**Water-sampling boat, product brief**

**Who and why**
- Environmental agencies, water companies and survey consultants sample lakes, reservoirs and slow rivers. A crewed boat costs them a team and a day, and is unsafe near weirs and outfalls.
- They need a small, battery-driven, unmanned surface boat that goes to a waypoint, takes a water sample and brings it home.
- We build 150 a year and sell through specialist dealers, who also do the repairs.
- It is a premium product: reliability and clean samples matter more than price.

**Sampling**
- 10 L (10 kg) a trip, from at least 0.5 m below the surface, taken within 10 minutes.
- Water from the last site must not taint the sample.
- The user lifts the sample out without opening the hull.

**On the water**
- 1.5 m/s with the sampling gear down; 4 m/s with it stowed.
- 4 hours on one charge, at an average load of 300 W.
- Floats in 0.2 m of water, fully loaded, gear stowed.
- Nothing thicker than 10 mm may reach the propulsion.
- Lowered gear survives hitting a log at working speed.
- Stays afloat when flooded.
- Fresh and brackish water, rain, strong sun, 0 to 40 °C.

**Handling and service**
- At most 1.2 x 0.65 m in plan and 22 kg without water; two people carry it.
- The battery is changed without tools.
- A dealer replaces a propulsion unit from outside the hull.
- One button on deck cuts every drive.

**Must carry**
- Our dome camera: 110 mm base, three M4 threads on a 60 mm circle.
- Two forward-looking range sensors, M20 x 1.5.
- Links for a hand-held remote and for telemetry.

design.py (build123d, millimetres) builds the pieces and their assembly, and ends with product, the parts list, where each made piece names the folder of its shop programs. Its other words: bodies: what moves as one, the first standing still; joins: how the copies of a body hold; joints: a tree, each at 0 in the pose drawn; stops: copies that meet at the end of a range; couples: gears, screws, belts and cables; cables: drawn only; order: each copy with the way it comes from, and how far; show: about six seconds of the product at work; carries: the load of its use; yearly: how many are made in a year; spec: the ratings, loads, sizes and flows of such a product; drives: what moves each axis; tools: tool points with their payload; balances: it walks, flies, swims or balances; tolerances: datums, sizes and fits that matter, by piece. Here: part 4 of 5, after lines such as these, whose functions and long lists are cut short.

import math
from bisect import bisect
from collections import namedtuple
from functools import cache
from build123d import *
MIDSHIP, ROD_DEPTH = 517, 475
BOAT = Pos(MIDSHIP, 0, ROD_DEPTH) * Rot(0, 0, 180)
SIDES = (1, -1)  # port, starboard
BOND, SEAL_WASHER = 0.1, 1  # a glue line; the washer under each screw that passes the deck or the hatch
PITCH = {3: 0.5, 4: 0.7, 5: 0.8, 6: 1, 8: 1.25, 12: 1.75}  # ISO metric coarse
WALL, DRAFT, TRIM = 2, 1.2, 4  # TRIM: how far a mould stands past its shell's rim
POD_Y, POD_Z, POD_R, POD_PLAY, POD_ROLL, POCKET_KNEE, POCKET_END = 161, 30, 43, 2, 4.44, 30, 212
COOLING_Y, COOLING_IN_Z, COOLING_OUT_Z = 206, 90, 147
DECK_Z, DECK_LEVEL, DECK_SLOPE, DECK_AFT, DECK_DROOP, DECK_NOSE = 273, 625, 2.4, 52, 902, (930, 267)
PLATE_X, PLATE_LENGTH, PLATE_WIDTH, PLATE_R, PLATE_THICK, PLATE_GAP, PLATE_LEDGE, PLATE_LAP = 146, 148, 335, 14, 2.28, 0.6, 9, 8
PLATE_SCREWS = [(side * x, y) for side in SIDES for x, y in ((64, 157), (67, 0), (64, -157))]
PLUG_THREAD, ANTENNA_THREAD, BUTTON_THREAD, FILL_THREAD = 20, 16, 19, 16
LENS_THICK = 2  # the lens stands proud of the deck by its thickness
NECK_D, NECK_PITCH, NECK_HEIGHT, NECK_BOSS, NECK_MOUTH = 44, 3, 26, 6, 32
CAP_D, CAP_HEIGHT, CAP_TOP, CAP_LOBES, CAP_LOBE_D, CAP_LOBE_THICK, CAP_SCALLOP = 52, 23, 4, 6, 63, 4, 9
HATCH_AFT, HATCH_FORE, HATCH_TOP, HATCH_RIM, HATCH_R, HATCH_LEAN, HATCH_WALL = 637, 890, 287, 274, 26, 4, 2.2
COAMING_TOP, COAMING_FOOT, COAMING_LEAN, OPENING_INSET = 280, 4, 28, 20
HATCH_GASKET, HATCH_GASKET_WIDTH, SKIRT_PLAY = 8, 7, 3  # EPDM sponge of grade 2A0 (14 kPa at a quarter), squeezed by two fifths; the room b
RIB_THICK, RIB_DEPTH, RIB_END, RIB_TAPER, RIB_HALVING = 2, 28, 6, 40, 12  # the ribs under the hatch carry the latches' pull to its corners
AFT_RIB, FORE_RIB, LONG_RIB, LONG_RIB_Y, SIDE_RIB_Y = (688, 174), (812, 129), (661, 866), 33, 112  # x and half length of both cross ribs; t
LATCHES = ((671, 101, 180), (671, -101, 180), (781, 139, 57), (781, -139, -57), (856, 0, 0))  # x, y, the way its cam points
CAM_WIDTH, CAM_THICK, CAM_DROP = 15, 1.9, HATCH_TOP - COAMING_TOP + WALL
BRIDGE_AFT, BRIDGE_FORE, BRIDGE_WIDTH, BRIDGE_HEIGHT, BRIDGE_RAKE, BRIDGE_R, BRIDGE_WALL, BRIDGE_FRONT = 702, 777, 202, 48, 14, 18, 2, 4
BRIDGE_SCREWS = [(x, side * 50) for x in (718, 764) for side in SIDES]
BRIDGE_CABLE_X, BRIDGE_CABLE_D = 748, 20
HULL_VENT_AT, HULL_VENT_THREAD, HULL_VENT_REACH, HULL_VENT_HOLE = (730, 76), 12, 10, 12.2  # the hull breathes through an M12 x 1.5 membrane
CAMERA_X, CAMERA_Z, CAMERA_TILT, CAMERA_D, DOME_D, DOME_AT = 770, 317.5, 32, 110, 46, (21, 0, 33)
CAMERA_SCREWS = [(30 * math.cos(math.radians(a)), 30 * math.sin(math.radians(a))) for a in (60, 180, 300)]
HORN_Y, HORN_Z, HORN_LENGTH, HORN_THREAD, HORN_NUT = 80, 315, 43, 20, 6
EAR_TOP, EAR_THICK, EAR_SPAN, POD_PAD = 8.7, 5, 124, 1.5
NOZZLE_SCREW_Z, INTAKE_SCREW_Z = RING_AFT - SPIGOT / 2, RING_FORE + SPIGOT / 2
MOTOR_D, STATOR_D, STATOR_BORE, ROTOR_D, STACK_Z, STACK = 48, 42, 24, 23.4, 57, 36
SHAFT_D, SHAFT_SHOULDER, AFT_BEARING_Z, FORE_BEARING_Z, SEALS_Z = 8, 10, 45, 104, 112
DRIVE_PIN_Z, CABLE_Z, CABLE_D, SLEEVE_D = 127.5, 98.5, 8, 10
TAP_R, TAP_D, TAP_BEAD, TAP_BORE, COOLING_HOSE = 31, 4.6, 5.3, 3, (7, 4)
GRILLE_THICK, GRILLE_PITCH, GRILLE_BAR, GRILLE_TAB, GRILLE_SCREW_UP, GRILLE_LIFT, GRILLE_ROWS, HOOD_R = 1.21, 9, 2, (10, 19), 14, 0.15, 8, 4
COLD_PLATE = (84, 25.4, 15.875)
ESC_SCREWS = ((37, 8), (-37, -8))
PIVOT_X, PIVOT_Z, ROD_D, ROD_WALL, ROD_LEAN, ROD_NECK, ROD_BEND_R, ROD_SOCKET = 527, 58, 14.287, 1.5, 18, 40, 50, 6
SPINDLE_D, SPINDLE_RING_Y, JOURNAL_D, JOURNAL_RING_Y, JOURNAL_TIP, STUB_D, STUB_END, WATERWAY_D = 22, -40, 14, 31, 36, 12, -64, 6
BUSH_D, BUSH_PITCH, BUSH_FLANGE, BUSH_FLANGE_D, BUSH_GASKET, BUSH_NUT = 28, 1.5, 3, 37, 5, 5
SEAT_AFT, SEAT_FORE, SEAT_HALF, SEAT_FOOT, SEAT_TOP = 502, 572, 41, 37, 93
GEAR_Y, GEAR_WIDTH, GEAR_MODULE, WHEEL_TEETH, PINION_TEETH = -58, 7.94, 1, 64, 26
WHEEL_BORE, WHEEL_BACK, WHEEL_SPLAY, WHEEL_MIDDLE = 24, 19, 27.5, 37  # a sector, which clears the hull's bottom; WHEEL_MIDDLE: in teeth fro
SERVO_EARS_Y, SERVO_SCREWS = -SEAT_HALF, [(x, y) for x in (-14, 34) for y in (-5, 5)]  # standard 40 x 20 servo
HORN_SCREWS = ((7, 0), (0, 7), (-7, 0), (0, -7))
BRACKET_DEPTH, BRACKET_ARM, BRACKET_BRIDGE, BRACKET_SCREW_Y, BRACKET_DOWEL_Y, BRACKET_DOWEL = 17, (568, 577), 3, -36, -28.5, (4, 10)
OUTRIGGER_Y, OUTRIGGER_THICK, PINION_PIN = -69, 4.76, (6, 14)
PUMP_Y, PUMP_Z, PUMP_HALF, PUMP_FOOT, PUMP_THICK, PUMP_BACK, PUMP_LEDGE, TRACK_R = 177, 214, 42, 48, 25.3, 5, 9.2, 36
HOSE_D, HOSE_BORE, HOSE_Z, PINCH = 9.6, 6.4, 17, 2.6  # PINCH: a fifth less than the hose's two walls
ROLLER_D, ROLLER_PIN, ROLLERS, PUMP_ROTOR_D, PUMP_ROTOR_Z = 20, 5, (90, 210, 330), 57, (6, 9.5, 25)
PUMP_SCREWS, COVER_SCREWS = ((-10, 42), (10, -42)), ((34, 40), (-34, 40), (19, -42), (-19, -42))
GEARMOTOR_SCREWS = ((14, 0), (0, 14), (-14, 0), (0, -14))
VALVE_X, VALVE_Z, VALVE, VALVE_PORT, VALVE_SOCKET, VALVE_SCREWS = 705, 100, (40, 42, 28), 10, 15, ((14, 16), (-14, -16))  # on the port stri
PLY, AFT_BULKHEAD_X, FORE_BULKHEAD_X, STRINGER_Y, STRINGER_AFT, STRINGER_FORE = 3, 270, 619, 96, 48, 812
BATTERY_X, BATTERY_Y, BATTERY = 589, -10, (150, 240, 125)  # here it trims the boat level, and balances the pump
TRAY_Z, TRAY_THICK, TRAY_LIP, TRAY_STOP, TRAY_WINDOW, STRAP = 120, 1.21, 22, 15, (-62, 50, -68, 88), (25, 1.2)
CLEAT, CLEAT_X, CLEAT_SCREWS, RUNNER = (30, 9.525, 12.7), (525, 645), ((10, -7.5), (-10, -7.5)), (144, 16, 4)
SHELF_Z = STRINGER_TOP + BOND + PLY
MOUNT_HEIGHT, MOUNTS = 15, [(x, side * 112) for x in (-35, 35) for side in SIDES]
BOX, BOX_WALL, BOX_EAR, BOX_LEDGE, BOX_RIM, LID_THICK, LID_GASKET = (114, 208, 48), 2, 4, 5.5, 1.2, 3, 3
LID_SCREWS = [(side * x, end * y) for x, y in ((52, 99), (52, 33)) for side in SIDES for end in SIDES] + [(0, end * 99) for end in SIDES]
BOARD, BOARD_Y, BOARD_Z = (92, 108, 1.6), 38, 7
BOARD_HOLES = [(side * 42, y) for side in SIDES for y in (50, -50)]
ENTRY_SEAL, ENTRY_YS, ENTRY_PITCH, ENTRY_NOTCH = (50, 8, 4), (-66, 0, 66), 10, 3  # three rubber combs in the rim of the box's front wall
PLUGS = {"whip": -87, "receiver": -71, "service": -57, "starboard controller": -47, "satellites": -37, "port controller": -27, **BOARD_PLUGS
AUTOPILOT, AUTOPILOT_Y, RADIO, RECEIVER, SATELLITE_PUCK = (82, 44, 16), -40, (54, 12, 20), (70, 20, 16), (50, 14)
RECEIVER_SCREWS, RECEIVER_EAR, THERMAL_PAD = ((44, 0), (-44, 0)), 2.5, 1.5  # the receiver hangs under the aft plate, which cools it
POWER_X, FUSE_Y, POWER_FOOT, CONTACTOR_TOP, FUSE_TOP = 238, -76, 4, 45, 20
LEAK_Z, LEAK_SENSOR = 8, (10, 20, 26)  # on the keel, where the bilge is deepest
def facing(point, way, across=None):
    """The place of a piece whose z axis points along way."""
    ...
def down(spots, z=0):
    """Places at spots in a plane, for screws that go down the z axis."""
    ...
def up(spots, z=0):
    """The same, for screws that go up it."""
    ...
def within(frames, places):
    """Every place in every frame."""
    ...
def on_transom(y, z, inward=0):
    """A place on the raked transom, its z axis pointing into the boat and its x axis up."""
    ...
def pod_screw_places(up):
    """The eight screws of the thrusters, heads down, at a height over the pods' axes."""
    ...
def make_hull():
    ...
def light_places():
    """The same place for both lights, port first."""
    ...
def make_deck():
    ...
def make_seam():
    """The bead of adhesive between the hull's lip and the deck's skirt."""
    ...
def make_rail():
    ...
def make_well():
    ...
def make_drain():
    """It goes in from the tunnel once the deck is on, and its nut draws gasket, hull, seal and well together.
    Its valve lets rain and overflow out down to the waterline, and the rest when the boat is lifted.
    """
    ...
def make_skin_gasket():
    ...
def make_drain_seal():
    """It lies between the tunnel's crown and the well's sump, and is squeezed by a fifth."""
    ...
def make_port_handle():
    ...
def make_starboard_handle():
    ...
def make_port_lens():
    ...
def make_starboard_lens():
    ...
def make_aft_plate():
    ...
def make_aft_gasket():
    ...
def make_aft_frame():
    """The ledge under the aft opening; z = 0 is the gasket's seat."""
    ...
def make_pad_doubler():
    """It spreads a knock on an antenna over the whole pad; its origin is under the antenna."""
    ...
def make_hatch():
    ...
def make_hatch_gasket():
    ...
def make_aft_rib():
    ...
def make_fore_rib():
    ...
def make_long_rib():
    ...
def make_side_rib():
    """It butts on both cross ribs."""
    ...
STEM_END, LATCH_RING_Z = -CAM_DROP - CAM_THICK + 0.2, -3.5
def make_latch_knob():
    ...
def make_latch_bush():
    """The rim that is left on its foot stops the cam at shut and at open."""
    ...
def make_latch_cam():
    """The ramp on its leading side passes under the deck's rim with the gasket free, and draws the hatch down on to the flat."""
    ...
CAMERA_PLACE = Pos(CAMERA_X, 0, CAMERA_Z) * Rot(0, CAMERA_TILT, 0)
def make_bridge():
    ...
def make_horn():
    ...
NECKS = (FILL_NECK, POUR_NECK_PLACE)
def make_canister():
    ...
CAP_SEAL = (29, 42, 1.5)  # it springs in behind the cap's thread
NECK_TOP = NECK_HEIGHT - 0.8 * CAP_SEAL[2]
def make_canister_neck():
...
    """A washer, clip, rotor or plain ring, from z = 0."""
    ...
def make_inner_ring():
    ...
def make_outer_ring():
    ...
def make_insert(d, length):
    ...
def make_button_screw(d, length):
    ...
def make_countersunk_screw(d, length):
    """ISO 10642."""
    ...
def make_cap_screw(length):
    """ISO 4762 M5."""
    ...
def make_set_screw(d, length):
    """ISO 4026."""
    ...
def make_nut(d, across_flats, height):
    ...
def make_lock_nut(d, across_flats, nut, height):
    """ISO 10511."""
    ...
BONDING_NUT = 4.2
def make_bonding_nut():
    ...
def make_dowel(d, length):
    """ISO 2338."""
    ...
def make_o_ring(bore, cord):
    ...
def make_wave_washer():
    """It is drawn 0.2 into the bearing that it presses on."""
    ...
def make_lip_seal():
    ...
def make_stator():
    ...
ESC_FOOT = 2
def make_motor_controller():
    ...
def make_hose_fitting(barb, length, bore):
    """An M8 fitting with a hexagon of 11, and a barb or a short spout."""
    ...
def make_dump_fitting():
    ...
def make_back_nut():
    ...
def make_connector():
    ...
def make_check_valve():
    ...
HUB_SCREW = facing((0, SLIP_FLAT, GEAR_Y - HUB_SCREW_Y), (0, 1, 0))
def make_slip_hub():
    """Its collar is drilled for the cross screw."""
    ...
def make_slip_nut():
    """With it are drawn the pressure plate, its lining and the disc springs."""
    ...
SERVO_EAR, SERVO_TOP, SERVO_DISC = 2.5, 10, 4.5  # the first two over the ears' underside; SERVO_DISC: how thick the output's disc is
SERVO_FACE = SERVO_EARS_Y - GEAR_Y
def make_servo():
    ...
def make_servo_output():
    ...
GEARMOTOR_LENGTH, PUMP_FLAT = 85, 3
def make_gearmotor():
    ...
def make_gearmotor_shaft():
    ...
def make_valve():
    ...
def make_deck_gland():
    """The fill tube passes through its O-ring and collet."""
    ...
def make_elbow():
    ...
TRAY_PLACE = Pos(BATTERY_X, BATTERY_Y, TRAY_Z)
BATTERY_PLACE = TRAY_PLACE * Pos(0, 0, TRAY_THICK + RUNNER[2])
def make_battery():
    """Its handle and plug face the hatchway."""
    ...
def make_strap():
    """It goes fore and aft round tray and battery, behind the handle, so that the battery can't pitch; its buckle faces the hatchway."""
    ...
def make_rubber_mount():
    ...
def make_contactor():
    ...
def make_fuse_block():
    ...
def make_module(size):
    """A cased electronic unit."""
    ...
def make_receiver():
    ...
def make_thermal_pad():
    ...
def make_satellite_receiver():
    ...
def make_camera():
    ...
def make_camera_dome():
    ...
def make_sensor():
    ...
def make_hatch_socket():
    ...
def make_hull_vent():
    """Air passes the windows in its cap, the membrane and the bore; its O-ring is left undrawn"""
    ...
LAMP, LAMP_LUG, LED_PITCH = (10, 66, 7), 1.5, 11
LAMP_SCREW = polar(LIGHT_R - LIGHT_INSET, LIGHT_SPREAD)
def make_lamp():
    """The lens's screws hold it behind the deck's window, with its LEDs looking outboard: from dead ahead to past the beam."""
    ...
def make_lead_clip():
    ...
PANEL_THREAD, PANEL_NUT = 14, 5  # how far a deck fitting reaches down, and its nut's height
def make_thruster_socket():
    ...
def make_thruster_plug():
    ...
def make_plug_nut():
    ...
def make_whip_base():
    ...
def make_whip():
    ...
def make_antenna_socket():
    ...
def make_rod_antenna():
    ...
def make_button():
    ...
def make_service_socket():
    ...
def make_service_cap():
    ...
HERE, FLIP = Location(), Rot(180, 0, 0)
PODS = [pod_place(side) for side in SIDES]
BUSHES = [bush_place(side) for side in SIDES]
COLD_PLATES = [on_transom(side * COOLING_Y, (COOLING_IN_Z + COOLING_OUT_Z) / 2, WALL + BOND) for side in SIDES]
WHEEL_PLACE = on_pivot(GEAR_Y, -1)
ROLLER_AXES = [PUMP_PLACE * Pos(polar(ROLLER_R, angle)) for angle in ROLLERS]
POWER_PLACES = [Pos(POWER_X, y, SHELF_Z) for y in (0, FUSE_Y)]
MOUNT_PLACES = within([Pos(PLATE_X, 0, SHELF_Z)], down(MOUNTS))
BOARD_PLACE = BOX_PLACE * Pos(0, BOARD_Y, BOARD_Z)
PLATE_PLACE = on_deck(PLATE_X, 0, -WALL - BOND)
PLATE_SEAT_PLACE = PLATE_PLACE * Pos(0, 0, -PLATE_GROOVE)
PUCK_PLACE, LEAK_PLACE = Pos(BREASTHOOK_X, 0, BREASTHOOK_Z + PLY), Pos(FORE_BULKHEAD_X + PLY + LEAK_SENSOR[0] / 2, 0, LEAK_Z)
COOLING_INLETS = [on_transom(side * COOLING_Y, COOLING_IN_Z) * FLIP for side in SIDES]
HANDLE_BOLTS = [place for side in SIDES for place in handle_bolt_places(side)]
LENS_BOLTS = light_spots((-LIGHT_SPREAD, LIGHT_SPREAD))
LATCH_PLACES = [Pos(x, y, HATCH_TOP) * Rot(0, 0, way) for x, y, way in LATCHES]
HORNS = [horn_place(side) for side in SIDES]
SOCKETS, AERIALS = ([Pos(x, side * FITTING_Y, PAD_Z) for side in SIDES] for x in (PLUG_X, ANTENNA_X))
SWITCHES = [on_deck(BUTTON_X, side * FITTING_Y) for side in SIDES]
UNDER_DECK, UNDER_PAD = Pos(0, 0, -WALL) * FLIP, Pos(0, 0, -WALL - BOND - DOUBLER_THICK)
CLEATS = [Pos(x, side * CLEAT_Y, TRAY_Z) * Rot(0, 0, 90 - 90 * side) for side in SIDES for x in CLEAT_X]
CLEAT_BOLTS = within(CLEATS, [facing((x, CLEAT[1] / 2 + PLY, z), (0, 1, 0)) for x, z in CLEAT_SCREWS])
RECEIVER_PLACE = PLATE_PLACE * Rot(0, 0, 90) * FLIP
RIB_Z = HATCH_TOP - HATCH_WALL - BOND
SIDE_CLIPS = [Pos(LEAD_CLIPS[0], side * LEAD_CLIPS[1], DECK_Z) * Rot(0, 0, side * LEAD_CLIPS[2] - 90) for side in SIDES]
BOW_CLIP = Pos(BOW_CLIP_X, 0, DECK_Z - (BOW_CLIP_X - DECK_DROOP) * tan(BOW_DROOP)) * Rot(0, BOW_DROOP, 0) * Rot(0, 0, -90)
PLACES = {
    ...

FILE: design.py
    "Intake screw": within(PODS, radial(POD_R - 0.24, INTAKE_SCREW_Z)),
    "Grille": within(PODS, [INTAKE_FACE * Pos(0, 0, GRILLE_LIFT)]),
    "Grille screw": within(PODS, radial(POD_R + GRILLE_THICK, GRILLE_SCREW_Z, (0, 180))),
    "Nozzle": PODS,
    "Nozzle screw": within(PODS, radial(POD_R - 0.24, NOZZLE_SCREW_Z)),
    "Tap pipe": within(PODS, [Pos(0, TAP_R, 0)]),
    "Cable sleeve": within(PODS, [facing((0, 0, CABLE_Z), (0, 1, 0))]),
    "Pod pad": within(PODS, pod_feet(EAR_TOP)),
    "Backing bar": [pod * foot * Pos(0, 0, CHINE_STEP * (hand == side)) for pod, side in zip(PODS, SIDES) for foot, hand in zip(pod_feet(POD_FLOOR + WALL + BOND), SIDES)],
    "Pod washer": pod_screw_places(EAR_TOP - EAR_THICK),
    "Pod screw": pod_screw_places(EAR_TOP - EAR_THICK - SEAL_WASHER),
    "Cold plate": COLD_PLATES,
    "Channel plug": within(COLD_PLATES, [facing((COLD_PLATE[0] / 2, 0, CHANNEL_Z), (1, 0, 0))]),
    "Motor controller": within(COLD_PLATES, [Pos(0, 0, COLD_PLATE[2])]),
    "Controller screw with thread lock": within(COLD_PLATES, down(ESC_SCREWS, COLD_PLATE[2] + ESC_FOOT)),
    "Cooling inlet": COOLING_INLETS,
    "Cooling outlet": [on_transom(side * COOLING_Y, COOLING_OUT_Z) * FLIP for side in SIDES],
    "Cooling hose": [cooling_place(side) for side in SIDES],
    "Cooling clip": [place for pod, inlet in zip(PODS, COOLING_INLETS) for place in (pod * Pos(0, TAP_R, -7), inlet * Pos(0, 0, 6))],
    # sampling rod
    "Rod": [PIVOT],
    "Strainer": [Pos(PIVOT_X + (rod_path() @ 1).X, 0, -ROD_DEPTH)],
    "Spindle": [on_pivot(0)],
    "Spindle O-ring": [on_pivot(SPINDLE_RING_Y, -1)],
    "Swivel O-ring": [on_pivot(JOURNAL_RING_Y)],
    "Rod screw": [ROD_SCREW_PLACE * Pos(0, 0, SPINDLE_D / 2 - 0.22)],
    "Rod seat": [HERE],
    "Seat bed": [HERE],
    "Seat insert": down(BRACKET_SCREWS, SEAT_TOP),
    "Swivel bush": BUSHES[:1],
    "Gear bush": BUSHES[1:],
    "Bush gasket": within(BUSHES, [Pos(0, 0, BUSH_SEAT)]),
    "Bush nut": within(BUSHES, [Pos(0, 0, SEAT_HALF)]),
    "Slip hub": [WHEEL_PLACE],
    "Wheel": [WHEEL_PLACE * Rot(0, 0, 360 * WHEEL_MIDDLE / WHEEL_TEETH)],
    "Slip nut": [WHEEL_PLACE],
    "Hub screw": [WHEEL_PLACE * HUB_SCREW],
    "Servo": [SERVO_PLACE],
    "Servo output": [PINION_PLACE * Pos(0, 0, -SERVO_FACE)],
    "Servo screw": within([SERVO_PLACE], down(SERVO_SCREWS, SERVO_EAR)),
    "Pinion": [PINION_PLACE],
    "Pinion screw": within([PINION_PLACE], down(HORN_SCREWS, GEAR_WIDTH)),
    "Servo bracket": [HERE],
    "Bracket dowel": down(BRACKET_DOWELS, SEAT_TOP - BRACKET_DOWEL[1] / 2),
    "Bracket screw": down(BRACKET_SCREWS, POST_TOP),
    "Outrigger": [OUTRIGGER_PLACE],
    "Pinion pin": [OUTRIGGER_PLACE * Pos(0, 0, OUTRIGGER_THICK + 1 - PINION_PIN[1])],
    "Outrigger screw": within([OUTRIGGER_PLACE], down(OUTRIGGER_SCREWS, OUTRIGGER_THICK)),
    # pump and water line
    "Pump housing": [PUMP_PLACE],
    "Pump housing screw": within([PUMP_PLACE], down(PUMP_SCREWS, PUMP_THICK - 0.22)),
    "Bulkhead nut": within([PUMP_PLACE], up(PUMP_SCREWS, -PLY)),
    "Gearmotor": [PUMP_PLACE],
    "Gearmotor shaft": [PUMP_PLACE],
    "Gearmotor screw": within([PUMP_PLACE], down(GEARMOTOR_SCREWS, PUMP_BACK - 0.04)),
    "Pump rotor": [PUMP_PLACE],
    "Rotor set screw": [PUMP_PLACE * facing((0, -PUMP_FLAT - 6, SET_SCREW_Z), (0, -1, 0))],
    "Roller pin": within(ROLLER_AXES, [Pos(0, 0, ROTOR_FOOT)]),
    "Roller": ROLLER_AXES,
    "Rotor lid": [PUMP_PLACE * Pos(0, 0, ROTOR_TOP)],
    "Hose guide": [PUMP_PLACE * Pos(0, 0, PUMP_THICK)],
    "Pump cover": [PUMP_PLACE * Pos(0, 0, PUMP_THICK + GUIDE_THICK)],
    "Pump cover screw": within([PUMP_PLACE], down(COVER_SCREWS, PUMP_THICK + GUIDE_THICK + COVER_THICK)),
    "Rinse valve": [VALVE_PLACE],
    "Valve screw": within([VALVE_PLACE], down(VALVE_SCREWS, VALVE[2])),
    "Valve nut": within([VALVE_PLACE], up(VALVE_SCREWS, -PLY)),
    "Hose connector": CONNECTORS,
    "Pump hose": [HERE],
    "Suction hose": [HERE],
    "Delivery hose": [HERE],
    "Dump hose": [HERE],
    "Hose clip": within(BARBS, [Pos(0, 0, 4)]),
    "Deck gland": [FILL_PLACE],
    "Gland nut": [FILL_PLACE * UNDER_DECK],
    "Fill tube": [HERE],
    "Elbow": [ELBOW_PLACE],
    "Elbow nut": [FILL_CAP_PLACE * FLIP],
    "Canister": [CANISTER_PLACE],
    "Canister neck": within([CANISTER_PLACE], NECKS),
    "Fill cap": [FILL_CAP_PLACE],
    "Pour cap": [POUR_CAP_PLACE],
    "Cap seal": within([FILL_CAP_PLACE, POUR_CAP_PLACE], [Pos(0, 0, -CAP_SEAL[2])]),
    # battery and electrics
    "Battery tray": [TRAY_PLACE],
    "Cleat": CLEATS,
    "Cleat washer": CLEAT_BOLTS,
    "Cleat screw": within(CLEAT_BOLTS, [Pos(0, 0, 0.8)]),
    "Runner": [Pos(BATTERY_X, side * CLEAT_Y, TRAY_Z + TRAY_THICK) for side in SIDES],
    "Tray screw": within([TRAY_PLACE], down(TRAY_SCREWS, TRAY_THICK)),
    "Battery": [BATTERY_PLACE],
    "Battery strap": [TRAY_PLACE],
    "Contactor": POWER_PLACES[:1],
    "Fuse block": POWER_PLACES[1:],
    "Rubber mount": MOUNT_PLACES,
    "Shelf screw": up(MOUNT_HOLES, SHELF_Z - PLY),
    "Shelf nut": up(POWER_HOLES, SHELF_Z - PLY),
    "Power screw": down(POWER_HOLES, SHELF_Z + POWER_FOOT),
    "Control box": [BOX_PLACE],
    "Box screw": within([BOX_PLACE], down(MOUNTS, BOX_EAR)),
    "Board insert": within([BOARD_PLACE], down(BOARD_HOLES)),
    "Board": [BOARD_PLACE],
    "Board screw": within([BOARD_PLACE], down(BOARD_HOLES, BOARD[2])),
    "Autopilot": [BOX_PLACE * Pos(0, AUTOPILOT_Y, BOX_WALL)],
    "Data radio": [BOX_PLACE * Pos(0, PLUGS["whip"], BOX_WALL)],
    "Handset receiver": [RECEIVER_PLACE],
    "Thermal pad": [RECEIVER_PLACE],
    "Receiver nut": within([RECEIVER_PLACE], down(RECEIVER_SCREWS)),
    "Receiver screw": within([RECEIVER_PLACE], down(RECEIVER_SCREWS, BONDING_NUT + RECEIVER_EAR)),
    "Entry seal": [BOX_PLACE * facing((BOX[0] / 2 - BOX_LEDGE, y, BOX[2] - ENTRY_SEAL[1]), (1, 0, 0), (0, 1, 0)) for y in ENTRY_YS],
    "Lid insert": within([BOX_PLACE], down(LID_SCREWS, BOX[2])),
    "Box gasket": [BOX_PLACE * Pos(0, 0, BOX[2])],
    "Box lid": [BOX_PLACE * Pos(0, 0, LID_Z)],
    "Lid screw": within([BOX_PLACE], down(LID_SCREWS, LID_Z + LID_THICK)),
    "Satellite receiver": [PUCK_PLACE],
    "Leak sensor": [LEAK_PLACE],
    # on deck
    "Aft frame": [PLATE_SEAT_PLACE],
    "Frame insert": within([PLATE_SEAT_PLACE], down(PLATE_SCREWS)),
    "Aft gasket": [PLATE_SEAT_PLACE],
    "Aft plate": [PLATE_PLACE],
    "Plate screw": within([PLATE_PLACE], down(PLATE_SCREWS, PLATE_THICK - 0.04)),
    "Port handle": [HERE],
    "Starboard handle": [HERE],
    "Handle insert": within(HANDLE_BOLTS, [Pos(0, 0, -0.2)]),
    "Handle washer": within(HANDLE_BOLTS, [Pos(0, 0, WALL)]),
    "Handle screw": within(HANDLE_BOLTS, [Pos(0, 0, WALL + SEAL_WASHER)]),
    "Port lens": [HERE],
    "Starboard lens": [HERE],
    "Lens screw": down(LENS_BOLTS, DECK_Z + LENS_THICK),
    "Lens washer": up(LENS_BOLTS, DECK_Z - WALL),
    "Lens nut": up(LENS_BOLTS, DECK_Z - WALL - SEAL_WASHER - LAMP_LUG),
    "Lamp": within(light_places(), [Pos(LAMP_SCREW.X, 0, DECK_Z - WALL - SEAL_WASHER)]),
    "Lead clip": within([SIDE_CLIPS[0], BOW_CLIP, SIDE_CLIPS[1]], [Pos(0, 0, -BOND) * UNDER_DECK]),
    "Pad doubler": within(AERIALS, [UNDER_PAD]),
    "Thruster socket": SOCKETS,
    "Socket nut": within(SOCKETS, [UNDER_PAD * FLIP]),
    "Thruster plug": SOCKETS,
    "Plug nut": SOCKETS,
    "Antenna socket": AERIALS[:1],
    "Rod antenna": AERIALS[:1],
    "Whip base": AERIALS[1:],
    "Whip": AERIALS[1:],
    "Antenna nut": within(AERIALS, [UNDER_PAD * FLIP]),
    "Power button": SWITCHES[:1],
    "Service socket": SWITCHES[1:],
    "Service cap": SWITCHES[1:],
    "Button nut": within(SWITCHES, [UNDER_DECK]),
    # hatch
    "Hatch": [HERE],
    "Hatch gasket": [Pos(0, 0, (HATCH_TOP - HATCH_WALL + COAMING_TOP - HATCH_GASKET) / 2)],  # it is drawn free, as far into the hatch as into the deck
    "Aft rib": [at_station(AFT_RIB[0] - RIB_THICK / 2) * Pos(0, RIB_Z)],
    "Fore rib": [at_station(FORE_RIB[0] - RIB_THICK / 2) * Pos(0, RIB_Z)],
    "Long rib": [facing((0, side * LONG_RIB_Y + RIB_THICK / 2, RIB_Z), (0, -1, 0), (1, 0, 0)) for side in SIDES],
    "Side rib": [facing((0, side * SIDE_RIB_Y + RIB_THICK / 2, RIB_Z), (0, -1, 0), (1, 0, 0)) for side in SIDES],
    "Latch bush": LATCH_PLACES,
    "Latch knob": LATCH_PLACES,
    "Latch O-ring": within(LATCH_PLACES, [Pos(0, 0, LATCH_RING_Z)]),
    "Latch cam": within(LATCH_PLACES, [Pos(0, 0, -CAM_DROP - CAM_THICK)]),
    "Latch washer": within(LATCH_PLACES, up([(0, 0)], -CAM_DROP - CAM_THICK)),
    "Latch screw": within(LATCH_PLACES, up([(0, 0)], -CAM_DROP - CAM_THICK - 0.8)),
    "Hatch socket": [Pos(BRIDGE_CABLE_X, 0, HATCH_TOP)],
    "Hull vent": down([HULL_VENT_AT], HATCH_TOP),
    "Vent nut": up([HULL_VENT_AT], HATCH_TOP - HATCH_WALL),
    "Bridge": [HERE],
    "Bridge insert": up(BRIDGE_SCREWS, HATCH_TOP),
    "Bridge washer": up(BRIDGE_SCREWS, HATCH_TOP - HATCH_WALL),
    "Bridge screw": up(BRIDGE_SCREWS, HATCH_TOP - HATCH_WALL - SEAL_WASHER),
    "Camera": [CAMERA_PLACE],
    "Camera dome": [CAMERA_PLACE * Pos(DOME_AT)],
    "Camera screw with thread lock": within([CAMERA_PLACE], up(CAMERA_SCREWS, -BRIDGE_WALL)),
    "Sensor": HORNS,
    "Sensor nut": HORNS,
    "Sensor back nut": within(HORNS, up([(0, 0)], -BRIDGE_FRONT)),
    "Horn": within(HORNS, [Pos(0, 0, HORN_NUT)]),
}


def at(name):
    return [BOAT * place for place in PLACES[name]]


if __name__ == "__main__":
    assembly = Compound(children=[
        *[place * make_hull() for place in at("Hull")],  # Hull
        *[place * make_deck() for place in at("Deck")],  # Deck
        *[place * make_seam() for place in at("Seam")],  # Seam
        *[place * make_rail() for place in at("Rub rail")],  # Rub rail
        *[place * make_well() for place in at("Well")],  # Well
        *[place * make_drain() for place in at("Drain")],  # Drain
        *[place * make_check_valve() for place in at("Drain valve")],  # Drain valve
        *[place * make_drain_seal() for place in at("Drain seal")],  # Drain seal
        *[place * make_dump_fitting() for place in at("Dump fitting")],  # Dump fitting
        *[place * make_skin_gasket() for place in at("Skin gasket")],  # Skin gasket
        *[place * make_back_nut() for place in at("Back nut")],  # Back nut
        *[place * make_stringer() for place in at("Stringer")],  # Stringer
        *[place * make_aft_bulkhead() for place in at("Aft bulkhead")],  # Aft bulkhead
        *[place * make_fore_bulkhead() for place in at("Fore bulkhead")],  # Fore bulkhead
        *[place * make_breasthook() for place in at("Breasthook")],  # Breasthook
        *[place * make_shelf() for place in at("Shelf")],  # Shelf
        *[place * make_stern_float() for place in at("Stern float")],  # Stern float
        *[place * make_side_float() for place in at("Side float")],  # Side float
        *[place * make_bow_float() for place in at("Bow float")],  # Bow float
        *[place * make_pod_ring() for place in at("Pod ring")],  # Pod ring
        *[place * make_motor_can() for place in at("Motor can")],  # Motor can
        *[place * make_tail_cone() for place in at("Tail cone")],  # Tail cone
        *[place * make_seal_head() for place in at("Seal head")],  # Seal head
        *[place * make_stator() for place in at("Stator")],  # Stator
        *[place * make_ring(SHAFT_SHOULDER, ROTOR_D, STACK) for place in at("Rotor")],  # Rotor
        *[place * make_thruster_shaft() for place in at("Thruster shaft")],  # Thruster shaft
        *[place * make_inner_ring() for place in at("Bearing 2RS inner ring")],  # Bearing 2RS inner ring
        *[place * make_outer_ring() for place in at("Bearing 2RS outer ring")],  # Bearing 2RS outer ring
        *[place * make_wave_washer() for place in at("Wave washer")],  # Wave washer
        *[place * make_lip_seal() for place in at("Lip seal")],  # Lip seal
        *[place * make_o_ring(38, 2) for place in at("Head O-ring")],  # Head O-ring
        *[place * make_dowel(*DRIVE_PIN) for place in at("Drive pin")],  # Drive pin
        *[place * make_port_impeller() for place in at("Port impeller")],  # Port impeller
        *[place * make_starboard_impeller() for place in at("Starboard impeller")],  # Starboard impeller
        *[place * make_lock_nut(6, 10, 5.2, 7) for place in at("Impeller lock nut")],  # Impeller lock nut
        *[place * make_wear_ring() for place in at("Wear ring")],  # Wear ring
        *[place * make_intake() for place in at("Intake")],  # Intake

        *[place * make_countersunk_screw(3, 30) for place in at("Intake screw")],  # Intake screw
        *[place * make_grille() for place in at("Grille")],  # Grille
        *[place * make_button_screw(3, 5) for place in at("Grille screw")],  # Grille screw
        *[place * make_nozzle() for place in at("Nozzle")],  # Nozzle
        *[place * make_countersunk_screw(3, 8) for place in at("Nozzle screw")],  # Nozzle screw
        *[place * make_tap_pipe() for place in at("Tap pipe")],  # Tap pipe
        *[place * make_cable_sleeve() for place in at("Cable sleeve")],  # Cable sleeve
        *[place * make_pod_pad() for place in at("Pod pad")],  # Pod pad
        *[place * make_backing_bar() for place in at("Backing bar")],  # Backing bar
        *[place * make_ring(5.1, 10, SEAL_WASHER) for place in at("Pod washer")],  # Pod washer
        *[place * make_cap_screw(18) for place in at("Pod screw")],  # Pod screw
        *[place * make_cold_plate() for place in at("Cold plate")],  # Cold plate
        *[place * make_set_screw(8, 8) for place in at("Channel plug")],  # Channel plug
        *[place * make_motor_controller() for place in at("Motor controller")],  # Motor controller
        *[place * make_button_screw(3, 8) for place in at("Controller screw with thread lock")],  # Controller screw with thread lock
        *[place * make_hose_fitting(TAP_D, 10, 2.8) for place in at("Cooling inlet")],  # Cooling inlet
        *[place * make_hose_fitting(8, 3, 4) for place in at("Cooling outlet")],  # Cooling outlet
        *[place * make_cooling_hose() for place in at("Cooling hose")],  # Cooling hose
        *[place * make_ring(COOLING_HOSE[0] - 0.2, COOLING_HOSE[0] + 1, 4) for place in at("Cooling clip")],  # Cooling clip
        *[place * make_rod() for place in at("Rod")],  # Rod
        *[place * make_strainer() for place in at("Strainer")],  # Strainer
        *[place * make_spindle() for place in at("Spindle")],  # Spindle
        *[place * make_o_ring(18, 2) for place in at("Spindle O-ring")],  # Spindle O-ring
        *[place * make_o_ring(11, 1.5) for place in at("Swivel O-ring")],  # Swivel O-ring
        *[place * make_countersunk_screw(4, 25) for place in at("Rod screw")],  # Rod screw
        *[place * make_rod_seat() for place in at("Rod seat")],  # Rod seat
        *[place * make_seat_bed() for place in at("Seat bed")],  # Seat bed
        *[place * make_insert(4, 6) for place in at("Seat insert")],  # Seat insert
        *[place * make_swivel_bush() for place in at("Swivel bush")],  # Swivel bush
        *[place * make_gear_bush() for place in at("Gear bush")],  # Gear bush
        *[place * make_bush_gasket() for place in at("Bush gasket")],  # Bush gasket
        *[place * make_nut(BUSH_D, 34, BUSH_NUT) for place in at("Bush nut")],  # Bush nut
        *[place * make_slip_hub() for place in at("Slip hub")],  # Slip hub
        *[place * make_wheel() for place in at("Wheel")],  # Wheel
        *[place * make_slip_nut() for place in at("Slip nut")],  # Slip nut
        *[place * make_button_screw(4, 20) for place in at("Hub screw")],  # Hub screw
        *[place * make_servo() for place in at("Servo")],  # Servo
        *[place * make_servo_output() for place in at("Servo output")],  # Servo output
        *[place * make_button_screw(3, 10) for place in at("Servo screw")],  # Servo screw
        *[place * make_pinion() for place in at("Pinion")],  # Pinion
        *[place * make_button_screw(3, 12) for place in at("Pinion screw")],  # Pinion screw
        *[place * make_servo_bracket() for place in at("Servo bracket")],  # Servo bracket
        *[place * make_dowel(*BRACKET_DOWEL) for place in at("Bracket dowel")],  # Bracket dowel
        *[place * make_button_screw(4, 25) for place in at("Bracket screw")],  # Bracket screw
        *[place * make_outrigger() for place in at("Outrigger")],  # Outrigger
        *[place * make_dowel(*PINION_PIN) for place in at("Pinion pin")],  # Pinion pin
        *[place * make_button_screw(4, 12) for place in at("Outrigger screw")],  # Outrigger screw
        *[place * make_pump_housing() for place in at("Pump housing")],  # Pump housing
        *[place * make_countersunk_screw(4, 35) for place in at("Pump housing screw")],  # Pump housing screw
        *[place * make_bonding_nut() for place in at("Bulkhead nut")],  # Bulkhead nut
        *[place * make_gearmotor() for place in at("Gearmotor")],  # Gearmotor
        *[place * make_gearmotor_shaft() for place in at("Gearmotor shaft")],  # Gearmotor shaft
        *[place * make_countersunk_screw(3, 10) for place in at("Gearmotor screw")],  # Gearmotor screw
        *[place * make_pump_rotor() for place in at("Pump rotor")],  # Pump rotor
        *[place * make_set_screw(4, 6) for place in at("Rotor set screw")],  # Rotor set screw
        *[place * make_dowel(ROLLER_PIN, 22) for place in at("Roller pin")],  # Roller pin
        *[place * make_roller() for place in at("Roller")],  # Roller
        *[place * make_rotor_lid() for place in at("Rotor lid")],  # Rotor lid
        *[place * make_hose_guide() for place in at("Hose guide")],  # Hose guide
        *[place * make_pump_cover() for place in at("Pump cover")],  # Pump cover
        *[place * make_button_screw(4, 16) for place in at("Pump cover screw")],  # Pump cover screw
        *[place * make_valve() for place in at("Rinse valve")],  # Rinse valve
        *[place * make_button_screw(4, 35) for place in at("Valve screw")],  # Valve screw
        *[place * make_bonding_nut() for place in at("Valve nut")],  # Valve nut
        *[place * make_connector() for place in at("Hose connector")],  # Hose connector
        *[place * make_pump_hose() for place in at("Pump hose")],  # Pump hose
        *[place * make_suction_hose() for place in at("Suction hose")],  # Suction hose
        *[place * make_delivery_hose() for place in at("Delivery hose")],  # Delivery hose
        *[place * make_dump_hose() for place in at("Dump hose")],  # Dump hose
        *[place * make_ring(HOSE_D - 0.2, HOSE_D + 1.4, 6) for place in at("Hose clip")],  # Hose clip
        *[place * make_deck_gland() for place in at("Deck gland")],  # Deck gland
        *[place * make_nut(FILL_THREAD, 20, PANEL_NUT) for place in at("Gland nut")],  # Gland nut
        *[place * make_fill_tube() for place in at("Fill tube")],  # Fill tube
        *[place * make_elbow() for place in at("Elbow")],  # Elbow
        *[place * make_nut(12, 17, PANEL_NUT) for place in at("Elbow nut")],  # Elbow nut
        *[place * make_canister() for place in at("Canister")],  # Canister
        *[place * make_canister_neck() for place in at("Canister neck")],  # Canister neck
        *[place * make_fill_cap() for place in at("Fill cap")],  # Fill cap
        *[place * make_cap() for place in at("Pour cap")],  # Pour cap
        *[place * make_cap_seal() for place in at("Cap seal")],  # Cap seal
        *[place * make_battery_tray() for place in at("Battery tray")],  # Battery tray
        *[place * make_cleat() for place in at("Cleat")],  # Cleat
        *[place * make_ring(4.3, 9, 0.8) for place in at("Cleat washer")],  # Cleat washer
        *[place * make_button_screw(4, 12) for place in at("Cleat screw")],  # Cleat screw
        *[place * make_runner() for place in at("Runner")],  # Runner
        *[place * make_button_screw(4, 10) for place in at("Tray screw")],  # Tray screw
        *[place * make_battery() for place in at("Battery")],  # Battery
        *[place * make_strap() for place in at("Battery strap")],  # Battery strap
        *[place * make_contactor() for place in at("Contactor")],  # Contactor
        *[place * make_fuse_block() for place in at("Fuse block")],  # Fuse block
        *[place * make_rubber_mount() for place in at("Rubber mount")],  # Rubber mount
        *[place * make_button_screw(4, 8) for place in at("Shelf screw")],  # Shelf screw
        *[place * make_bonding_nut() for place in at("Shelf nut")],  # Shelf nut
        *[place * make_button_screw(4, 12) for place in at("Power screw")],  # Power screw
        *[place * make_control_box() for place in at("Control box")],  # Control box
        *[place * make_button_screw(4, 8) for place in at("Box screw")],  # Box screw
        *[place * make_insert(3, 5) for place in at("Board insert")],  # Board insert
        *[place * make_board() for place in at("Board")],  # Board
        *[place * make_button_screw(3, 6) for place in at("Board screw")],  # Board screw
        *[place * make_module(AUTOPILOT) for place in at("Autopilot")],  # Autopilot
        *[place * make_module(RADIO) for place in at("Data radio")],  # Data radio
        *[place * make_receiver() for place in at("Handset receiver")],  # Handset receiver
        *[place * make_thermal_pad() for place in at("Thermal pad")],  # Thermal pad
        *[place * make_bonding_nut() for place in at("Receiver nut")],  # Receiver nut
        *[place * make_button_screw(4, 6) for place in at("Receiver screw")],  # Receiver screw
        *[place * make_entry_seal() for place in at("Entry seal")],  # Entry seal
        *[place * make_insert(3, 5) for place in at("Lid insert")],  # Lid insert
        *[place * make_box_gasket() for place in at("Box gasket")],  # Box gasket
        *[place * make_box_lid() for place in at("Box lid")],  # Box lid
        *[place * make_button_screw(3, 10) for place in at("Lid screw")],  # Lid screw
        *[place * make_satellite_receiver() for place in at("Satellite receiver")],  # Satellite receiver
        *[place * make_module(LEAK_SENSOR) for place in at("Leak sensor")],  # Leak sensor
        *[place * make_aft_frame() for place in at("Aft frame")],  # Aft frame
        *[place * make_insert(3, 5) for place in at("Frame insert")],  # Frame insert
        *[place * make_aft_gasket() for place in at("Aft gasket")],  # Aft gasket
        *[place * make_aft_plate() for place in at("Aft plate")],  # Aft plate
        *[place * make_countersunk_screw(3, 10) for place in at("Plate screw")],  # Plate screw
        *[place * make_port_handle() for place in at("Port handle")],  # Port handle
        *[place * make_starboard_handle() for place in at("Starboard handle")],  # Starboard handle
        *[place * make_insert(6, 10) for place in at("Handle insert")],  # Handle insert
        *[place * make_ring(6.1, 11, SEAL_WASHER) for place in at("Handle washer")],  # Handle washer
        *[place * make_button_screw(6, 12) for place in at("Handle screw")],  # Handle screw
        *[place * make_port_lens() for place in at("Port lens")],  # Port lens
        *[place * make_starboard_lens() for place in at("Starboard lens")],  # Starboard lens
        *[place * make_button_screw(3, 12) for place in at("Lens screw")],  # Lens screw
        *[place * make_ring(3.1, 7.5, SEAL_WASHER) for place in at("Lens washer")],  # Lens washer
        *[place * make_lock_nut(3, 5.5, 2.4, 4) for place in at("Lens nut")],  # Lens nut
        *[place * make_lamp() for place in at("Lamp")],  # Lamp
        *[place * make_lead_clip() for place in at("Lead clip")],  # Lead clip
        *[place * make_pad_doubler() for place in at("Pad doubler")],  # Pad doubler
        *[place * make_thruster_socket() for place in at("Thruster socket")],  # Thruster socket
        *[place * make_nut(PLUG_THREAD, 24, PANEL_NUT) for place in at("Socket nut")],  # Socket nut
        *[place * make_thruster_plug() for place in at("Thruster plug")],  # Thruster plug
        *[place * make_plug_nut() for place in at("Plug nut")],  # Plug nut
        *[place * make_antenna_socket() for place in at("Antenna socket")],  # Antenna socket
        *[place * make_rod_antenna() for place in at("Rod antenna")],  # Rod antenna
        *[place * make_whip_base() for place in at("Whip base")],  # Whip base
        *[place * make_whip() for place in at("Whip")],  # Whip
        *[place * make_nut(ANTENNA_THREAD, 20, PANEL_NUT) for place in at("Antenna nut")],  # Antenna nut
        *[place * make_button() for place in at("Power button")],  # Power button
        *[place * make_service_socket() for place in at("Service socket")],  # Service socket
        *[place * make_service_cap() for place in at("Service cap")],  # Service cap
        *[place * make_nut(BUTTON_THREAD, 22, PANEL_NUT) for place in at("Button nut")],  # Button nut
        *[place * make_hatch() for place in at("Hatch")],  # Hatch
        *[place * make_hatch_gasket() for place in at("Hatch gasket")],  # Hatch gasket
        *[place * make_aft_rib() for place in at("Aft rib")],  # Aft rib
        *[place * make_fore_rib() for place in at("Fore rib")],  # Fore rib
        *[place * make_long_rib() for place in at("Long rib")],  # Long rib
        *[place * make_side_rib() for place in at("Side rib")],  # Side rib
        *[place * make_latch_bush() for place in at("Latch bush")],  # Latch bush
        *[place * make_latch_knob() for place in at("Latch knob")],  # Latch knob
        *[place * make_o_ring(8, 1) for place in at("Latch O-ring")],  # Latch O-ring
        *[place * make_latch_cam() for place in at("Latch cam")],  # Latch cam
        *[place * make_ring(4.3, 9, 0.8) for place in at("Latch washer")],  # Latch washer
        *[place * make_button_screw(4, 8) for place in at("Latch screw")],  # Latch screw
        *[place * make_hatch_socket() for place in at("Hatch socket")],  # Hatch socket
        *[place * make_hull_vent() for place in at("Hull vent")],  # Hull vent
        *[place * make_nut(HULL_VENT_THREAD, 17, PANEL_NUT) for place in at("Vent nut")],  # Vent nut
        *[place * make_bridge() for place in at("Bridge")],  # Bridge
        *[place * make_insert(4, 6) for place in at("Bridge insert")],  # Bridge insert
        *[place * make_ring(4.1, 9, SEAL_WASHER) for place in at("Bridge washer")],  # Bridge washer
        *[place * make_button_screw(4, 10) for place in at("Bridge screw")],  # Bridge screw
        *[place * make_camera() for place in at("Camera")],  # Camera
        *[place * make_camera_dome() for place in at("Camera dome")],  # Camera dome
        *[place * make_button_screw(4, 8) for place in at("Camera screw with thread lock")],  # Camera screw with thread lock
        *[place * make_sensor() for place in at("Sensor")],  # Sensor
        *[place * make_nut(HORN_THREAD, 27, HORN_NUT) for place in at("Sensor nut")],  # Sensor nut
        *[place * make_nut(HORN_THREAD, 27, HORN_NUT) for place in at("Sensor back nut")],  # Sensor back nut
        *[place * make_horn() for place in at("Horn")],  # Horn
    ])


# ---------------------------------------------------------------- the product

YELLOW, BLACK, BLUE, GREY, PALE, WHITE = (f"{colour} plastic" for colour in ("#f9a825", "#222325", "#2f6bd0", "#b4b6ba", "#c9cacd", "#eeeeee"))
ALUMINIUM, STAINLESS, ACETAL, EPDM, BLACK_ANODISED = "aluminium 6061-T6", "stainless steel 316", "acetal (POM)", "rubber EPDM", "black anodised aluminium"
SERVO = "waterproof servo 12 V 4.4 N m, 270 degrees, 40 x 20, with potentiometer and output disc"
GEARMOTOR = "brushless DC gear motor 36 V 30 W, 19:1, 300 rpm, with built-in driver and Hall encoder"
HOSE = "silicone pump hose 6.4 x 9.6"
THRUSTER_PLUG = "cable plug, 3 poles, 30 A, IP68, with gland nut"
SLIP_HUB = "friction slip hub 38 for a bore of 24, 2 to 10 N m, set to 6"
CAMERA = "dome camera 12 V 3 W, IP67"
FLOAT = "closed-cell EPS flotation block, 20 g/L, cut to size"


def numbers(vector):
    return [round(value, 4) for value in vector]


def spot(point):
    """A point of the boat in the product's frame."""
    return numbers((BOAT * Pos(Vector(point))).position)


def heading(way, place=HERE):
    """A direction of the boat, or of a place in it, in the product's frame."""
    return numbers((BOAT * place * Pos(Vector(way))).position - (BOAT * place).position)


def made(folder, material, finish, **more):
    return {"folder": folder, "material": material, "finish": finish, **more}


def stainless(name):
    return {"bought": name, "material": STAINLESS, "finish": STAINLESS}


def bought(name, material, finish, grams, *threads, **more):
    return {"bought": name, "material": material, "finish": finish, "grams": grams, **({"threads": list(threads)} if threads else {}), **more}


def male(d, start, end, pitch=None, place=HERE):
    return {"male": True, "d": d, "pitch": pitch or PITCH[d], "from": numbers(along(place, start)), "to": numbers(along(place, end))}


def female(d, start, end, pitch=None, place=HERE):
    return {**male(d, start, end, pitch, place), "male": False}


def tappings(d, spots, start, end):
    return [female(d, start, end, place=place) for place in down(spots)]


def cut_threads(holes):
    return [female(hole.tap, 0, hole.tap_depth, place=facing(hole.at, hole.along)) for hole in holes if hole.tap]


BONDED_NUT = bought("bonding nut M4 on a plate of 15", STAINLESS, STAINLESS, 2, female(4, 0, BONDING_NUT))
NECK_THREAD = male(NECK_D, NECK_TOP, NECK_BOSS, NECK_PITCH)
CAP_THREAD = female(NECK_D, CAP_TOP - CAP_HEIGHT, -CAP_RELIEF, NECK_PITCH)
PORT, STARBOARD, ALL = (0, 2), (1, 2), (0, 1)  # the first or the second half of a piece's copies, or all


def share(name, part=ALL):
    """The names and places of a piece's copies; part (k, n) takes the k-th of n equal shares."""
    each = len(PLACES[name]) // part[1]
    return [(f"{name}-{k + 1}", PLACES[name][k]) for k in range(part[0] * each, (part[0] + 1) * each)]


def copies(*names, part=ALL):
    return [copy for name in names for copy, _ in share(name, part)]


def join(how, names, other):
    """Joins each copy of the named pieces to its own copy of the other piece."""
    others = copies(other)
    return [[copy, others[k * len(others) // len(PLACES[name])], how] for name in names.split(", ") for k, copy in enumerate(copies(name))]


def put(names, travel=30, way=(0, 0, 1), part=ALL):
    """Steps that bring each copy of the named pieces in along a way of its own frame."""
    return [{"put": [copy], "from": heading(way, place), "travel": travel} for name in names.split(", ") for copy, place in share(name, part)]


def put_unit(first, second, travel, way=(0, 0, 1), part=ALL):
    """The same for the two parts of a bought unit."""
    return [{**step, "put": [*step["put"], other]} for step, other in zip(put(first, travel, way, part), copies(second, part=part))]


def thread(names):
    return [{"put": [copy], "in_place": "threaded"} for copy in copies(*names.split(", "))]


def group(name, steps, travel=0, way=(0, 0, 1), place=HERE, path=None):
    """What is built aside, and its way in."""
    move = {"path": [heading(leg) for leg in path]} if path else {"from": heading(way, place), "travel": travel}
    return [{"group": name, "steps": steps}, {"put": [f"@{name}"], **move}]


BACK = (0, 0, -1)


def pod_steps(name, part):
    k = part[0]
    aft, fore, place = (2 * k, 4), (2 * k + 1, 4), PODS[k]
    rings = ("Bearing 2RS inner ring", "Bearing 2RS outer ring")
    return group(f"{name} pod", [
        *put("Pod ring", part=part),
        *put("Motor can, Wave washer, Stator", 85, part=part),
        *put("Tail cone", 10, BACK, part),
        *put("Cable sleeve", 25, part=part),  # the cable comes in through it, and is soldered to the winding and potted while the can is open
        *group(f"{name} rotor", put("Thruster shaft", part=part) + put("Rotor", 50, BACK, part) + put_unit(*rings, 10, BACK, aft) + put_unit(*rings, 50, part=fore), 80, place=place),
        *group(f"{name} seal head", put("Seal head", part=part) + put("Lip seal, Head O-ring", 20, BACK, part), 55, place=place),
        *put("Drive pin", 15, part=part),
        *put(f"{name.capitalize()} impeller", 32),
        *put("Impeller lock nut", 10, part=part),
        *group(f"{name} intake", put("Intake", part=part) + put("Wear ring", 36, BACK, part) + put("Grille, Grille screw", 25, part=part), 55, place=place),
        *put("Intake screw", 32, part=part),
        *group(f"{name} nozzle", put("Nozzle", part=part) + put("Tap pipe", 20, BACK, part), 55, BACK, place),
        *put("Nozzle screw", 10, part=part),
        *put("Pod pad", 10, part=part),
    ], 80, (0, -1, 0), place)


def bush_steps(name, part, travel):
    return group(name.lower(), put(name) + put("Bush gasket", 40, part=part), path=[(0, travel, 0), (0, 0, -80)])


def skin_steps(name, part, path):
    return group(name.lower(), put(name) + put("Skin gasket", 26, part=part), path=path) + put("Back nut", 24, part=part)


def stringer_steps(name, part):
    return group(f"{name} stringer", put("Stringer, Cleat", part=part) + put("Cleat washer, Cleat screw", 14, part=part) + put("Valve nut", 10) * (part == PORT), 160)


def cooler_steps(name, part):
    return group(f"{name} cooler", put("Cold plate, Channel plug, Motor controller, Controller screw with thread lock", 12, part=part), path=[(8, 0, 0), (0, 0, 120)])


# The screws of pods, pinion, slip hub, pump rotor, rod, battery tray and latches come with a dry locking patch, as a liquid would craze ABS and ASA.
# Plugs and hose fittings go in with PTFE tape. Stainless parts go into aluminium under water with an insulating paste.
ORDER = [
    *put("Hull"),
    *put("Backing bar, Drain seal", 160),
    *group("breasthook", put("Breasthook") + put("Bow float", 10, BACK), 170),
    *skin_steps("Dump fitting", STARBOARD, [(-27, 0, -0.56), (0, 0, -90)]),
    {"put": copies("Seat bed"), "in_place": "poured"},
    *group("rod seat", put("Rod seat, Seat insert", 30), 160),
    *bush_steps("Swivel bush", PORT, -40),
    *bush_steps("Gear bush", STARBOARD, 16.5),
    *put("Bush nut", 24),
    *cooler_steps("port", PORT),
    *cooler_steps("starboard", STARBOARD),
    *put("Cooling inlet, Cooling outlet", 12),
    *group("spindle", put("Spindle") + put("Spindle O-ring, Swivel O-ring", 26), path=[(0, -72, 0), (0, 0, 3), (0, -12, 0), (0, 0, 140)]),
    *group("slip hub", put("Slip hub, Wheel, Slip nut", 20), path=[(0, -18, 0), (0, 0, 150)]),
    *put("Hub screw", 24),
    *stringer_steps("port", PORT),
    *stringer_steps("starboard", STARBOARD),
    *put("Aft bulkhead", 180, (0, 1, 0)),
    *group("pump bulkhead", [
        *put("Fore bulkhead, Bulkhead nut, Leak sensor", 40),
        *group("pump", [
            *put("Pump housing"),
            *put_unit("Gearmotor", "Gearmotor shaft", 25, BACK),
            *put("Gearmotor screw", 36),
            *group("pump rotor", put("Pump rotor, Roller pin, Roller, Rotor lid", 24), 26, place=PUMP_PLACE),
            *put("Rotor set screw", 46),
            *put("Hose connector", 26, (1, 0, 0)),
        ], 90, place=PUMP_PLACE),
        *put("Pump housing screw", 38),
    ], 190),
    *put("Stern float", 160, (1, 0, 0)),
    *put("Side float", 160),
    *put("Rinse valve, Valve screw", 68),
    *group("servo", [
        *put("Servo bracket"),
        *put("Bracket dowel", 12, BACK),
        *put_unit("Servo", "Servo output", 45),
        *put("Servo screw, Pinion, Pinion screw", 14),
        *group("outrigger", put("Outrigger, Pinion pin", 15), 12, place=OUTRIGGER_PLACE),
        *put("Outrigger screw", 14),
    ], path=[(0, 0, 50), (190, 0, 0), (0, 0, 160)]),  # this is also its way out through the hatchway
    *put("Bracket screw", 27),
    *thread("Pump hose, Suction hose, Delivery hose, Dump hose"),
    *thread("Hose clip"),  # each hose really takes its two clips before it goes on its barbs
    *put("Hose guide, Pump cover, Pump cover screw", 18),
    *group("shelf", put("Shelf, Rubber mount, Shelf screw, Shelf nut", 12), 200),
    *put("Contactor, Fuse block, Power screw", 60),
    *put("Satellite receiver"),
    *group("tray", put("Battery tray, Runner"), path=[(0, 0, TRAY_STOP + 1), (160, 0, 0), (0, 0, 170)]),
    *put("Tray screw", 12),
    {"put": copies("Battery"), "path": [heading(leg) for leg in ((0, 0, TRAY_STOP - RUNNER[2] - 1), (146, 0, 0), (0, 0, 170))]},  # it really goes in last, this way through the hatchway
    *thread("Battery strap"),
    *group("deck", [
        *put("Deck"),
        *put("Well", 120, BACK),  # its flange is clamped to the deck on the bench, where both sides of the joint are in reach
        *group("aft frame", put("Aft frame, Frame insert", 8), 100, BACK),
        *group("port handle", put("Port handle") + put("Handle insert", 12, part=PORT), 60),
        *group("starboard handle", put("Starboard handle") + put("Handle insert", 12, part=STARBOARD), 60),
        *put("Handle washer, Handle screw", 14),
        *put("Pad doubler", 12, BACK),
        *put("Port lens, Starboard lens, Lens screw, Lens washer", 14),  # each lens is bedded in sealant round its window
        *put("Lamp", 12, BACK),
        *put("Lens nut, Lead clip", 14),
        *put("Thruster socket, Socket nut, Antenna socket, Whip base, Antenna nut, Power button, Service socket, Button nut", 16),
        *put("Deck gland, Gland nut", 30),
        *group("hatch", [  # it is really built on the bench with its latches, and laid on last with the cams turned clear
            *put("Hatch"),
            *put("Long rib, Aft rib, Fore rib, Side rib", 30, (0, -1, 0)),
            *put("Hatch gasket, Latch bush", 14, BACK),
            *put("Hatch socket", 20),
            *put("Hull vent, Vent nut", 14),
            *group("bridge", [
                *put("Bridge"),
                *put("Bridge insert", 8),
                *put_unit("Camera", "Camera dome", 30),
                *put("Camera screw with thread lock", 9),
                *put("Sensor back nut", 46, (0, 1, 0)),
                *put("Sensor", 32),
                *put("Sensor nut, Horn", 17),
            ], 20),
            *put("Bridge washer, Bridge screw", 12),
        ], 30),
        *[step for k in range(len(LATCHES)) for part in [(k, len(LATCHES))] for step in group(f"latch {k + 1}", put("Latch knob", part=part) + put("Latch O-ring", 10, BACK, part), 14)],
        *put("Latch cam", 10, BACK),
        *put("Latch washer, Latch screw", 10),
    ], 200),
    {"put": copies("Seam"), "in_place": "poured"},  # it is gunned up into the lap once the deck sits on the bulkheads
    *skin_steps("Drain", PORT, [(0, 0, -80)]),
    *put("Drain valve", 200),
    {"put": copies("Rub rail"), "in_place": "wound"},  # it is laid once round the sheer, from the bow aft
    *group("control box", [
        *put("Control box"),
        *put("Board insert, Lid insert, Board, Board screw, Autopilot, Data radio", 52),
        *put("Entry seal", 12, (0, 1, 0)),
    ], 180),
    *put("Box screw", 60),
    *put("Box gasket, Box lid, Lid screw", 130),  # once the leads are plugged in
    *put("Aft gasket", 12),
    *group("aft plate", put("Aft plate, Receiver nut, Thermal pad, Handset receiver, Receiver screw", 12), 30, place=PLATE_PLACE),
    *put("Plate screw", 12),
    *pod_steps("port", PORT),
    *pod_steps("starboard", STARBOARD),
    *put("Pod washer, Pod screw", 20),
    *thread("Cooling hose, Cooling clip"),
    *group("rod", put("Rod") + put("Strainer", 12, BACK), 60, NECK),
    *put("Rod screw", 27),
    *group("canister", [
        *put("Canister, Canister neck", 24),
        *group("fill cap", put("Fill cap, Elbow, Elbow nut", 24) + put("Cap seal", 24, BACK, PORT), 24),
        *group("pour cap", put("Pour cap") + put("Cap seal", 24, BACK, STARBOARD), 24, place=POUR_CAP_PLACE),
    ], 200),
    *thread("Fill tube"),
    *put_unit("Thruster plug", "Plug nut", 14),
    *put("Rod antenna, Whip, Service cap", 14),
]

JOINS = [
    *join("glue", "Seam, Drain seal, Stringer, Aft bulkhead, Fore bulkhead, Breasthook, Seat bed, Backing bar, Cold plate, Stern float", "Hull"),  # the frames' fillets and their beds under deck and well are undrawn
    *join("glue", "Seam, Well, Rub rail, Aft frame, Port lens, Starboard lens, Lead clip, Pad doubler", "Deck"),
    *join("glue", "Seat bed", "Rod seat"),
    *[[stringer, other, "glue"] for stringer in copies("Stringer") for other in copies("Aft bulkhead", "Fore bulkhead", "Shelf", "Well")],
    *[[nut, "Stringer-1", "glue"] for nut in copies("Valve nut")],
    *join("glue", "Side float", "Aft bulkhead"),
    *join("glue", "Bow float", "Breasthook"),
    *join("glue", "Runner", "Battery tray"),
    *join("glue", "Receiver nut", "Aft plate"),
    *join("glue", "Thermal pad", "Handset receiver"),
    *join("glue", "Leak sensor, Bulkhead nut, Side float", "Fore bulkhead"),
    *join("glue", "Shelf nut", "Shelf"),
    *join("glue", "Stator, Tail cone, Cable sleeve", "Motor can"),
    *join("glue", "Cable sleeve, Pod pad", "Pod ring"),
    *join("glue", "Tap pipe", "Nozzle"),
    *join("glue", "Rotor", "Thruster shaft"),
    *join("press", "Drive pin, Bearing 2RS inner ring", "Thruster shaft"),
    *join("press", "Lip seal", "Seal head"),
    *join("press", "Cooling hose", "Tap pipe"),  # each hose is stretched over its spigot, and the fill tube is held by push-in collets
    *join("press", "Cooling hose", "Cooling inlet"),
    *join("clamp", "Cooling clip", "Cooling hose"),
    *join("glue", "Strainer", "Rod"),
    *join("press", "Roller pin", "Pump rotor"),
    *join("press", "Roller pin", "Rotor lid"),
    *[[clip, hose, "clamp"] for clip, hose in zip(copies("Hose clip"), [hose for hose in copies("Suction hose", "Delivery hose", "Dump hose") for _ in SIDES])],
    *[[f"{hose}-1", barb, "press"] for hose, *barbs in (
        ("Suction hose", "Swivel bush-1", "Hose connector-1"),
        ("Pump hose", "Hose connector-1", "Hose connector-2"),
        ("Delivery hose", "Hose connector-2", "Rinse valve-1"),
        ("Dump hose", "Rinse valve-1", "Dump fitting-1"),
        ("Fill tube", "Rinse valve-1", "Deck gland-1", "Elbow-1"),
    ) for barb in barbs],
    *join("weld", "Canister neck", "Canister"),  # a spin weld
    *join("rests", "Canister", "Well"),
    *join("tie", "Battery strap", "Battery"),  # the strap is drawn tight by its buckle
    *join("tie", "Battery strap", "Battery tray"),
    *join("press", "Board insert, Lid insert", "Control box"),  # all inserts are knurled and melted in
    *join("glue", "Autopilot, Data radio, Entry seal", "Control box"),  # the cased units stick on foam tape, and pull off again
    *join("glue", "Satellite receiver", "Breasthook"),
    *join("press", "Frame insert", "Aft frame"),
    *join("press", "Seat insert", "Rod seat"),
    *join("press", "Bracket dowel", "Servo bracket"),
    *join("press", "Pinion pin", "Outrigger"),
    *[[insert, handle, "press"] for handle, part in (("Port handle-1", PORT), ("Starboard handle-1", STARBOARD)) for insert in copies("Handle insert", part=part)],
    *join("glue", "Hatch gasket, Latch bush, Hatch socket, Aft rib, Fore rib, Long rib, Side rib", "Hatch"),
    *[[cross, other, "glue"] for cross in copies("Aft rib", "Fore rib") for other in copies("Long rib", "Side rib")],
    *join("press", "Bridge insert", "Bridge"),
]

LATCH_NAMES = [f"latch {k + 1}" for k in range(len(LATCHES))]
ROLLER_NAMES = [f"roller {k + 1}" for k in range(len(ROLLERS))]
BODIES = {
    "boat": copies("Hull"),
    **{f"{name} impeller": copies("Thruster shaft", "Rotor", "Bearing 2RS inner ring", "Drive pin", "Impeller lock nut", part=part) + copies(f"{name.capitalize()} impeller") for name, part in (("port", PORT), ("starboard", STARBOARD))},
    "rod": copies("Rod", "Strainer", "Rod screw", "Spindle", "Spindle O-ring", "Swivel O-ring", "Slip hub", "Wheel", "Slip nut", "Hub screw"),
    "rod servo": copies("Servo output", "Pinion", "Pinion screw"),
    "pump": copies("Gearmotor shaft", "Pump rotor", "Rotor set screw", "Roller pin", "Rotor lid"),
    **{name: [roller] for name, roller in zip(ROLLER_NAMES, copies("Roller"))},
    "hatch": copies("Hatch", "Hatch gasket", "Aft rib", "Fore rib", "Long rib", "Side rib", "Latch bush", "Hatch socket", "Hull vent", "Vent nut", "Bridge", "Bridge insert", "Bridge washer", "Bridge screw", "Camera", "Camera dome", "Camera screw with thread lock", "Sensor", "Sensor nut", "Sensor back nut", "Horn"),
    **{name: copies("Latch knob", "Latch O-ring", "Latch cam", "Latch washer", "Latch screw", part=(k, len(LATCHES))) for k, name in enumerate(LATCH_NAMES)},
}


def hinge(name, place, on="boat", **more):
    return {"name": name, "type": "hinge", "on": on, "moves": name, "at": spot(place.position), "axis": heading((0, 0, 1), place), **more}


HATCH_LIFT = 60
JOINTS = [
    hinge("port impeller", PODS[0] * Pos(0, 0, STACK_Z)),
    hinge("starboard impeller", PODS[1] * Pos(0, 0, STACK_Z)),
    hinge("rod", on_pivot(0), range=[0, 90]),
    hinge("rod servo", on_pivot(0) * Pos(Plane(on_pivot(0)).to_local_coords(PINION_PLACE.position))),
    hinge("pump", PUMP_PLACE),
    *[hinge(name, place * Pos(0, 0, HOSE_Z), "pump") for name, place in zip(ROLLER_NAMES, ROLLER_AXES)],
    {"name": "hatch", "type": "slide", "on": "boat", "moves": "hatch", "at": spot((BRIDGE_CABLE_X, 0, HATCH_TOP)), "axis": [0, 0, 1], "range": [0, HATCH_LIFT], "loose": True, "after": dict.fromkeys(LATCH_NAMES, 90)},  # it comes right off once its lead is unplugged
    *[hinge(name, place, "hatch", range=[0, 90], holds_by=[f"Latch O-ring-{k + 1}", f"Latch bush-{k + 1}"]) for k, (name, place) in enumerate(zip(LATCH_NAMES, LATCH_PLACES))],
]
